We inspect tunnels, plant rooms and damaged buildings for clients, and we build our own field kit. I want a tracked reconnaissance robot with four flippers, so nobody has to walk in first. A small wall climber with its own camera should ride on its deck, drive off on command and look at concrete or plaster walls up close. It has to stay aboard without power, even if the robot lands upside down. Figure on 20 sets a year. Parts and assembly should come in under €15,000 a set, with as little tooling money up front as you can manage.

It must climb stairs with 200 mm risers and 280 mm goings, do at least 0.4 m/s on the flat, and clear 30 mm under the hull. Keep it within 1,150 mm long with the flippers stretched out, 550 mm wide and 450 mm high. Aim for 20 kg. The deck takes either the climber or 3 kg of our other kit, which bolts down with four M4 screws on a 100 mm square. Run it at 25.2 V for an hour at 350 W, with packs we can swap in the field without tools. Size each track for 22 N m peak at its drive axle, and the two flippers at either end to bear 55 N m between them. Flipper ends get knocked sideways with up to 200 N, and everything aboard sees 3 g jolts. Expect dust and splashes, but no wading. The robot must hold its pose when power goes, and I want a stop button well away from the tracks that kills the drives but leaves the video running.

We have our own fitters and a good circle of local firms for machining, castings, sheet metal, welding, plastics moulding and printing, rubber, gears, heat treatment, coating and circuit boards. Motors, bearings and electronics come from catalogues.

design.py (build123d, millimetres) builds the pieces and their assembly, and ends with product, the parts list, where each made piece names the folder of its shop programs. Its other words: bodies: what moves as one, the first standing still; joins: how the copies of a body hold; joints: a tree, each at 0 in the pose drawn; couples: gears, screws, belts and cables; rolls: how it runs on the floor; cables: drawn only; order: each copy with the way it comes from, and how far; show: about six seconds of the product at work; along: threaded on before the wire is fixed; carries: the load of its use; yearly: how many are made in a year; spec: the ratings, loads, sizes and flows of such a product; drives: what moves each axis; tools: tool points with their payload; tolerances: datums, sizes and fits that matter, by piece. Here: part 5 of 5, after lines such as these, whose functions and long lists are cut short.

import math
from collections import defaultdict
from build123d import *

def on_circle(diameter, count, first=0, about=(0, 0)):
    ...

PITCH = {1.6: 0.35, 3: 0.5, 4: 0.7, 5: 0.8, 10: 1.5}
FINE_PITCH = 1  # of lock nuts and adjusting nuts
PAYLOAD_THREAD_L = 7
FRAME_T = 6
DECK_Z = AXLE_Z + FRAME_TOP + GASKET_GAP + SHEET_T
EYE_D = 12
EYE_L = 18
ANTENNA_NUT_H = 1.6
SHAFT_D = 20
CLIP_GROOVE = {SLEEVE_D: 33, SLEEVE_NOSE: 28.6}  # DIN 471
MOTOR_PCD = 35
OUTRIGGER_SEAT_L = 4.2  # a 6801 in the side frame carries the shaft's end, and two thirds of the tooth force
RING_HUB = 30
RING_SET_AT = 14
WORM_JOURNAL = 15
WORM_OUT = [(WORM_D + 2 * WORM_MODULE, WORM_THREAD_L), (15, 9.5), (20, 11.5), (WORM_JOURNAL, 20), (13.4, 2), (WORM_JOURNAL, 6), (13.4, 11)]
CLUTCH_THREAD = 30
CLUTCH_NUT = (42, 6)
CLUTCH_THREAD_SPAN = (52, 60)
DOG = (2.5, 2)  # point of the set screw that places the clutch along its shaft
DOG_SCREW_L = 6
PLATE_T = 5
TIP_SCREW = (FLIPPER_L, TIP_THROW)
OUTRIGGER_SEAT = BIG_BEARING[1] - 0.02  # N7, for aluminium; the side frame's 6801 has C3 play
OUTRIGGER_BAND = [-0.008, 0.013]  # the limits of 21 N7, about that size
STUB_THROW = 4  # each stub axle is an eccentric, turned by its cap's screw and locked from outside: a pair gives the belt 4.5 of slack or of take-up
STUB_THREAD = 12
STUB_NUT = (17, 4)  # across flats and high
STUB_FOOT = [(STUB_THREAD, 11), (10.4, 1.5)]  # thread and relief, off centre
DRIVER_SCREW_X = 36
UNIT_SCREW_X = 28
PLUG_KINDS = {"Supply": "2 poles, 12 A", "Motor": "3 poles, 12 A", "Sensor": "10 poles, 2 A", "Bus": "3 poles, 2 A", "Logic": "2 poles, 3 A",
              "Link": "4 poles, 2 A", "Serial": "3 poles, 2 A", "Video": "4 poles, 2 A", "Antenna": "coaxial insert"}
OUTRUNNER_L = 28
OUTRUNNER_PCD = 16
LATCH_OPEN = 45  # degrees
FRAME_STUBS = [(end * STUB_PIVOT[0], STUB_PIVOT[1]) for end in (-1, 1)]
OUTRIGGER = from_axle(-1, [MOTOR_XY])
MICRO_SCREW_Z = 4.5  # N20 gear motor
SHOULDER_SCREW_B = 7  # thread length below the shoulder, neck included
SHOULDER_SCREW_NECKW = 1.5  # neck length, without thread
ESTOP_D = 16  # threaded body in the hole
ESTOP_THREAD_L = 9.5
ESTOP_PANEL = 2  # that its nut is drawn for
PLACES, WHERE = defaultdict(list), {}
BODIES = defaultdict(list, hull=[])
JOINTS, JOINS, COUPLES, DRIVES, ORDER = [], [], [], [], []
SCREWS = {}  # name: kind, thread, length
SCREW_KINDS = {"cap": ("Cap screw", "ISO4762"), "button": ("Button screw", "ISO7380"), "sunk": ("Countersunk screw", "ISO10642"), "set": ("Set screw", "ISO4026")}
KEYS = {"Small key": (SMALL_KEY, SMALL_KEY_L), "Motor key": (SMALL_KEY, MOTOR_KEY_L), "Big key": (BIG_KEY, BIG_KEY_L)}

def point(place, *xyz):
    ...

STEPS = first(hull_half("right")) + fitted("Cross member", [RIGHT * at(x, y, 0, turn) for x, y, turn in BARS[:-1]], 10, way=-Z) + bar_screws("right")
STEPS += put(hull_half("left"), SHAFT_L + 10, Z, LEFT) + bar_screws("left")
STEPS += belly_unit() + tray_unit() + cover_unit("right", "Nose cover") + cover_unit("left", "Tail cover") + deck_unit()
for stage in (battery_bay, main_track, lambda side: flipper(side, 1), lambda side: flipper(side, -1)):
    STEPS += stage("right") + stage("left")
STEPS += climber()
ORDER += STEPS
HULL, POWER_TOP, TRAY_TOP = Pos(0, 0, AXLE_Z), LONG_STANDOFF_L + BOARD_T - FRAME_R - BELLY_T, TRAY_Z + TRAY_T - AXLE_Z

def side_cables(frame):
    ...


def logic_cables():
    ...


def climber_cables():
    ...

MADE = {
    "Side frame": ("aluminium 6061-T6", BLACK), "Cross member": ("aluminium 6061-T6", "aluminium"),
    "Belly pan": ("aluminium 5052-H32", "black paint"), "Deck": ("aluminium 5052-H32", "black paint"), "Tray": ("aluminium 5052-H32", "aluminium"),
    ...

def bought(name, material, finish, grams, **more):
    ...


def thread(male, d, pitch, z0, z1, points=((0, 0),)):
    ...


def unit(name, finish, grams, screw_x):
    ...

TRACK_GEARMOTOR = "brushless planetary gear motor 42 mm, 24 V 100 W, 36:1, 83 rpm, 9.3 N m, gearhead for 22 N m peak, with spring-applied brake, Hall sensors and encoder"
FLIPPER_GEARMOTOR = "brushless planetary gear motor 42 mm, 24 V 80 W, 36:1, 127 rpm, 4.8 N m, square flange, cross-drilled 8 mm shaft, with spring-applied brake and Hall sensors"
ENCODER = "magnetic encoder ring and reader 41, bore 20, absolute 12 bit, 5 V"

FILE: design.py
NEEDLES = "drawn cup needle bearing HK2016, 20 x 26 x 16"
MICRO_MOTOR, OUTRUNNER = "micro gear motor N20, 6 V, 298:1, 50 rpm, 0.2 N m", "brushless motor, outer rotor 28 mm, 7.4 V 60 W, 2200 rpm/V, M5 shaft"
LATCH_SERVO = "hobby servo micro 13 g, metal gears, 5 V, 0.18 N m, with potentiometer and 20 mm aluminium arm"
POWER_SWITCH, STOP_BUTTON = "latching power switch 16 mm, red, 30 V 5 A", "emergency stop button 16 mm, 30 mm head, twist release, 2 NC"
BOUGHT = {
    "Main belt": bought("timing belt T10, 75 wide, endless, 1310 long, with guide rib and 30 welded cleats", "TPU", "#dccfae rubber", 700, flexible=True),
    "Flipper belt": bought("timing belt T10, 50 wide, endless, 880 long, with guide rib and 22 welded cleats", "TPU", "#dccfae rubber", 340, flexible=True),
    "Climber belt": bought("flat belt 8 x 2, endless, 390 long, silicone", "silicone", "#7d8078 rubber", 8, flexible=True),
    "Track motor": bought(TRACK_GEARMOTOR, "steel", "dark grey paint", 860, threads=thread(False, 4, PITCH[4], 0, -8, on_circle(MOTOR_PCD, 4, 45))),
    "Track motor shaft": bought(TRACK_GEARMOTOR, "steel C45", "steel", 31),
    "Flipper motor": bought(FLIPPER_GEARMOTOR, "steel", "dark grey paint", 640), "Flipper motor shaft": bought(FLIPPER_GEARMOTOR, "steel C45", "steel", 9),
    "Worm wheel": bought("worm wheel with hobbed throat, module 2, 30 teeth, for a right-hand single-start worm at 40 centres, spun-cast CuSn12Ni, bored to order", "phosphor bronze", "bronze", 200),
    "Encoder ring": bought(ENCODER, "aluminium", "aluminium", 36, threads=[{"male": False, "d": 4, "pitch": PITCH[4], "from": [-RING_HUB / 2, 0, RING_SET_AT], "to": [-SHAFT_D / 2, 0, RING_SET_AT]}]),
    "Encoder reader": bought(ENCODER, "PA6-GF30", "black plastic", 12),
    "Needle cup": bought(NEEDLES, "case-hardened sheet steel", "bright steel", 10.45), "Needle cage": bought(NEEDLES, "bearing steel 100Cr6 needles in a steel cage", "bright steel", 8.55),
    **{f"Bearing {size} {ring} ring": {"bought": f"BEARING {size}", "grams": grams} for size, ring, grams in ((608, "inner", 4), (608, "outer", 8), (6801, "inner", 2), (6801, "outer", 4))},
    **{f"Bearing 6807 {ring} ring": bought("ball bearing 6807-2RS, 35 x 47 x 7", "bearing steel 100Cr6", "steel", grams) for ring, grams in (("inner", 11), ("outer", 18))},
    **{f"Bearing 7202 {ring} ring": bought("angular-contact ball bearing 7202, 15 x 35 x 11", "bearing steel 100Cr6", "steel", grams) for ring, grams in (("inner", 15), ("outer", 30))},
    "Sleeve seal": bought("rotary shaft seal 38 x 47 x 6, nbr", "rubber NBR", "black rubber", 5), "Shaft seal": bought("rotary shaft seal G 20 x 26 x 4, nbr", "rubber NBR", "black rubber", 2),
    "Thrust washer": bought("plain thrust washer 20 x 34 x 1.5, plastic", "acetal (POM)", "grey plastic", 1.3),
    "Hub shim": bought("shim ring 20 x 28 x 0.5, steel, DIN 988", "steel", "steel", 1.2), "Felt ring": bought("felt sealing ring 48 x 54.6 x 2", "felt", "grey felt", 0.4),
    "Friction ring": bought("friction lining ring 58 x 32 x 2, for running dry", "phenolic laminate", "brown plastic", 6.5),
    "Disc spring": bought("disc spring DIN 2093 C, 63 x 31 x 1.8, 4240 N", "spring steel", "blackened steel", 33),
    **{f"Circlip {d}": bought(f"shaft circlip DIN 471 {d} x 1.5, groove {groove} x 1.6", "spring steel", "blackened steel", grams, flexible=True) for (d, groove), grams in zip(CLIP_GROOVE.items(), (4, 3.3))},
    "Lock nut": bought("slotted lock nut KM2, M15x1", "steel C45", "steel", 10, threads=thread(False, WORM_JOURNAL, FINE_PITCH, 0, 5)),
    "Stub nut": bought("thin lock nut M12x1, 17 across flats, 4 high, stainless", "stainless steel 304", "steel", 4.4, threads=thread(False, STUB_THREAD, FINE_PITCH, 0, STUB_NUT[1])),
    **{name: bought(f"parallel key DIN6885 A {size} x {size} x {length}, steel C45", "steel C45", "steel", grams) for (name, (size, length)), grams in zip(KEYS.items(), (1.4, 2.4, 5.3))},
    "Spring pin": bought("slotted spring pin ISO 8752 3 x 12, heavy duty, 6.32 kN", "spring steel", "oiled spring steel", 0.393, flexible=True),
    "Dog screw": bought("set screw with dog point ISO 4028 M4 x 6, 45H", "alloy steel 12.9", "blackened steel", 0.4, threads=thread(True, 4, PITCH[4], 0, DOG[1] - DOG_SCREW_L)),
    "Dowel": bought("slotted spring pin ISO 8752 4 x 16, heavy duty, 11.24 kN", "spring steel", "oiled spring steel", 0.933),
    "Road pin": bought("knurled pin 6 h9 x 70, knurled for 6 at one end, hardened stainless steel", "stainless steel 420", "blackened steel", 15.3),
    "Wheel pin": {"bought": "ISO2338 4x14"}, "Hollow dowel": bought("hollow dowel 8 x 5.3 x 8, stainless", "stainless steel 304", "steel", 1.7),
    "Washer M3": {"bought": "ISO7089 M3"}, "Washer M5": {"bought": "ISO7089 M5"}, "Insert": {"bought": "INSERT M3x5.7"}, "Standoff": {"bought": "STANDOFF M3x8"}, "Long standoff": {"bought": "STANDOFF M3x20"},
    "Payload nut": bought("blind self-clinching nut M4, closed end, for a 5.4 hole in sheet from 1", "stainless steel 304", "steel", 2, threads=thread(False, 4, PITCH[4], -1, PAYLOAD_THREAD_L - 1)),
    "Gasket stop": bought("round spacer M3 x 2, bore 3.2, outside 4.5, aluminium", "aluminium", "aluminium", 0.05),
    "Panel nut": bought("hex lock nut M12x1, 15 across flats, 2.5 high", "brass", "nickel", 1.9, threads=thread(False, 12, 1, 0, 2.5)),
    "Small panel nut": bought("thin panel nut M8x1, hexagon 13, 4 thick, brass", "brass", "nickel", 3.2, threads=thread(False, 8, 1, 0, 4)),
    "Antenna nut": bought("thin panel nut 1/4-36, hexagon 8, 1.6 thick, brass", "brass", "nickel", 0.3, threads=thread(False, 6.35, 0.706, 0, ANTENNA_NUT_H)),
    "Impeller nut": {"bought": "ISO7040 M5", "finish": "blackened steel"},
    "Tapping screw": {"bought": "TAPPING 2.9x9.5"},
    "Shoulder screw": bought("shoulder screw 4 x 10, M3, 12.9", "alloy steel 12.9", "bright steel", 2.1, threads=thread(True, 3, PITCH[3], -SHOULDER_SCREW_NECKW, -SHOULDER_SCREW_B)),
    "Switch nut": bought("panel nut M16x1, 19 across", "brass", "nickel", 3, threads=thread(False, 16, 1, 0, 3)),
    "Power switch": bought(POWER_SWITCH, "brass", "nickel", 24, threads=thread(True, 16, 1, 0, -14)), "Power knob": bought(POWER_SWITCH, "PA6", "#c0281e plastic", 3),
    "Stop switch": bought(STOP_BUTTON, "PA6", "black plastic", 5, threads=thread(True, ESTOP_D, 1, -ESTOP_THREAD_L, -0.5)), "Stop knob": bought(STOP_BUTTON, "PA6", "#c0281e plastic", 6),
    "Stop nut": bought(STOP_BUTTON, "PA6", "black plastic", 1.5, threads=thread(False, ESTOP_D, 1, -5.9, -ESTOP_PANEL)), "Stop contacts": bought(STOP_BUTTON, "PA6", "black plastic", 5),
    "Battery socket": bought("power socket M12, L-coded to IEC 61076-2-111, 16 A, for 2.5 mm2", "PA6", "white plastic", 9, threads=thread(True, 12, 1, 0, -16)),
    "Battery plug": bought("power plug M12, L-coded to IEC 61076-2-111, 16 A, for 2.5 mm2", "PA6", "white plastic", 9),
    "Charging socket": bought("circular panel socket M12, 3 pins, 5 A", "brass", "nickel", 10, threads=thread(True, 12, 1, 0, -14)),
    "Battery": bought("lithium-ion battery pack 7S3P, 25.2 V 7.5 Ah, 25 A, with protection and thermistor", "phenolic laminate", "#8a4f22 plastic", 1200),
    "Heel bush": bought("nylon spacer bush for M4, bore 4.3, outside 12, 5 long", "PA6", "black plastic", 0.6),
    "Battery foam": bought("self-adhesive foam tape 3 x 10, EPDM, 60 long", "foam", "black foam", 0.3),
    "Motor driver": unit("brushless servo motor driver 24 V 10 A, CAN, with brake output and 25 W braking chopper from 31 V, trips at 33 V", "blue anodised", 100, DRIVER_SCREW_X),
    "Computer": unit("embedded computer 12 V 8 W, with video inputs", "aluminium", 170, UNIT_SCREW_X), "Radio": unit("data radio 2.4 GHz, 12 V 4 W", "aluminium", 70, UNIT_SCREW_X),
    "Window edging": bought("grommet strip, U section for 1 mm sheet, EPDM, 240 long", "rubber EPDM", "black rubber", 2),
    **{f"{kind} plug": bought(f"coded crimp plug 12 x 8, code {code}, {poles}", "PA6", "white plastic", 1) for code, (kind, poles) in enumerate(PLUG_KINDS.items(), 1)},
    "Camera": bought("flush camera M12, 5 to 12 V, 0.6 W", "aluminium", "black paint", 10, threads=thread(True, EYE_D, 1, 0, -EYE_L)),
    "Lamp": bought("LED lamp M12, 5 V 1.5 W", "aluminium", "black paint", 8, threads=thread(True, EYE_D, 1, 0, -EYE_L)),
    "Antenna": bought("whip antenna 2.4 GHz 5 dBi, RP-SMA, with knuckle", "TPE", "black plastic", 24, threads=thread(False, 6.35, 0.706, 0, 8)),
    "Antenna socket": bought("RP-SMA bulkhead socket", "brass", "gold", 4, threads=thread(True, 6.35, 0.706, -3, 7)),
    "Micro motor": bought(MICRO_MOTOR, "steel", "steel", 9, threads=thread(False, 1.6, PITCH[1.6], 0, -3, [(0, MICRO_SCREW_Z), (0, -MICRO_SCREW_Z)])),
    "Micro motor shaft": bought(MICRO_MOTOR, "steel C45", "steel", 0.7),
    "Outrunner stator": bought(OUTRUNNER, "aluminium", "aluminium", 30, threads=thread(False, 3, PITCH[3], 0, 5, on_circle(OUTRUNNER_PCD, 2))),
    "Outrunner bell": bought(OUTRUNNER, "aluminium", "black paint", 22, threads=thread(True, 5, PITCH[5], OUTRUNNER_L + 5, OUTRUNNER_L + 18)),
    "Latch servo": bought(LATCH_SERVO, "PA6-GF30", "black plastic", 12.7), "Latch servo output": bought(LATCH_SERVO, "brass", "brass", 0.7),
    "Latch arm": bought(LATCH_SERVO, "aluminium", "aluminium", 0.8),
    "Climber battery": bought("lithium polymer battery 2S, 7.4 V 1.5 Ah 25C, with protection and thermistor", "PVC", "blue plastic", 80),
    "Climber controller": bought("2.4 GHz radio robot controller 7.4 V 30 A, one brushless and two brushed motor drivers, with tilt sensor, servo output, switch and charging inputs", "ABS", "black plastic", 20),
    "Climber socket": bought("DC panel socket 5.5 x 2.1, M8, 12 V 3 A", "brass", "nickel", 3, threads=thread(True, 8, 1, 0, -8)),
    "Climber switch": bought("latching push switch 8 mm, 24 V 1 A", "brass", "nickel", 4, threads=thread(True, 8, 1, 0, -8)),
    **{name: {"bought": f"{SCREW_KINDS[kind][1]} M{d}x{length}", "finish": "blackened steel"} for name, (kind, d, length) in SCREWS.items()},
}
PIECES = {name: {"folder": name.lower().replace(" ", "_"), "material": material, "finish": finish} for name, (material, finish) in MADE.items()} | BOUGHT
PIECES["Worm"]["threads"] = thread(True, WORM_JOURNAL, FINE_PITCH, *[sum(length for _, length in WORM_OUT[:k]) for k in (5, 6)])
PIECES["Stub axle"]["threads"] = thread(True, STUB_THREAD, FINE_PITCH, 0, STUB_FOOT[0][1], [(STUB_THROW, 0)])
PIECES["Side frame"]["threads"] = thread(False, STUB_THREAD, FINE_PITCH, 0, FRAME_T, FRAME_STUBS)
PIECES["Clutch hub"]["threads"] = thread(True, CLUTCH_THREAD, FINE_PITCH, *CLUTCH_THREAD_SPAN)
PIECES["Clutch nut"]["threads"] = thread(False, CLUTCH_THREAD, FINE_PITCH, 0, CLUTCH_NUT[1])

product = {
    "name": "Tracked reconnaissance robot with four flippers",
    "yearly": 20,
    "pieces": PIECES,
    "bodies": dict(BODIES),
    # Covers and belly pan are bedded in a sealant that stays soft, against splashes only; it is no join and is not drawn
    "joins": JOINS,
    "joints": JOINTS,
    "couples": COUPLES,
    "drives": DRIVES,
    "tolerances": {"Side frame": {"features": [{"at": [*OUTRIGGER[0], OUTRIGGER_SEAT_L / 2], "d": OUTRIGGER_SEAT, "size": OUTRIGGER_BAND}]}},
    "rolls": {"along": [1, 0, 0], "wheels": [["right track", "Main pulley-1"], ["left track", "Main pulley-3"]]},
    "tools": [{"on": "Deck-1", "at": [0, 0, DECK_Z], "payload_kg": 3}],
    "carries": [{"on": ["Deck-1"], "newtons": 30}],
    # Pack rails, 25.2 V 15 A a side: each pack feeds its own side, by 2.5 mm2 cores, a 16 A plug and socket and a 15 A fuse; each has its charging socket.
    # Motor rails, 25.2 V 15 A a side: through two relay contacts in series. The first closes onto a precharge resistor, the second shorts it.
    # Each contact of the stop button cuts one relay of each side, and the watchdog timer cuts all four; the controller reads both rails to find a welded contact.
    # 12 V 2 A and 5 V 2 A: converters behind either power switch, each with a 2 A fuse. 12 V feeds relays, computer, cameras and radio; 5 V the control board, encoders and lamps.
    # Track motors, 10 A peak: the track drivers, fused at 10 A on 1.5 mm2 cores, by a 5 mm lead; Hall sensors, encoder and brake by a 4 mm lead to the same driver.
    # Flipper motors, 5 A peak: the flipper drivers, fused at 5 A, by a 5 mm lead; Hall sensors and brake by a 3 mm lead. The drivers hang on one CAN bus from the control board.
    # Braking, 103 W a side at the peak: it flows back into that side's pack at 4 A. On a full pack the choppers take it from 31 V, and at 33 V the drivers trip and the brakes close.
    # Ring encoders and lamps: the control board, which carries the inertial sensor. Cameras: the computer. Antenna: the radio, by coaxial lead.
    # Climber, 7.4 V 30 A: its own pack, by 1.5 mm2 cores to its controller, which feeds the impeller (9 A, 18 A peak), both gear motors and the camera.
    # While both motor rails are live, the control board sends that controller a run signal by radio; without it the tracks halt, and the impeller too unless the tilt sensor shows a wall.
    # Latch servo, 0.8 A peak: that controller's 5 V 2 A servo output, by its flat three-core lead. Without power or signal the arm stays where it is.
    # The climber's switch and charging socket have two leads each to that controller. The ties that bundle the hull's leads are left out
    "cables": side_cables(HULL) + side_cables(HULL * Rot(0, 0, 180)) + logic_cables() + climber_cables(),
    # "wound": an endless belt is laid over its pulleys while its small rollers are out; they go in with their eccentrics slack, which are then turned and locked
    "order": ORDER,
    "show": [{"move": {"front flippers": 50, "rear flippers": 25}, "seconds": 1.2},
             {"move": {"roll": 480}, "seconds": 1.5},
             {"move": {"front flippers": 190, "rear flippers": 90, "impeller": 1440}, "seconds": 1.5},
             {"move": {"front flippers": 0, "rear flippers": 0, "roll": 0}, "seconds": 2},
             {"move": {"climber latch": LATCH_OPEN}, "seconds": 0.3}],
    "spec": {"grams": 20000,
             "size": [1007, 493, 400], "volts": 25.2, "watts": 350, "run_hours": 1,
             "loads": [{"joint": "front flippers", "newton_metres": 55}, {"joint": "right track", "newton_metres": 22},
                       {"on": "Outer plate-1", "newtons": 200, "way": [0, 1, 0], "at": point(WHERE["Outer plate-1"], *TIP_SCREW, PLATE_T)}]},
}
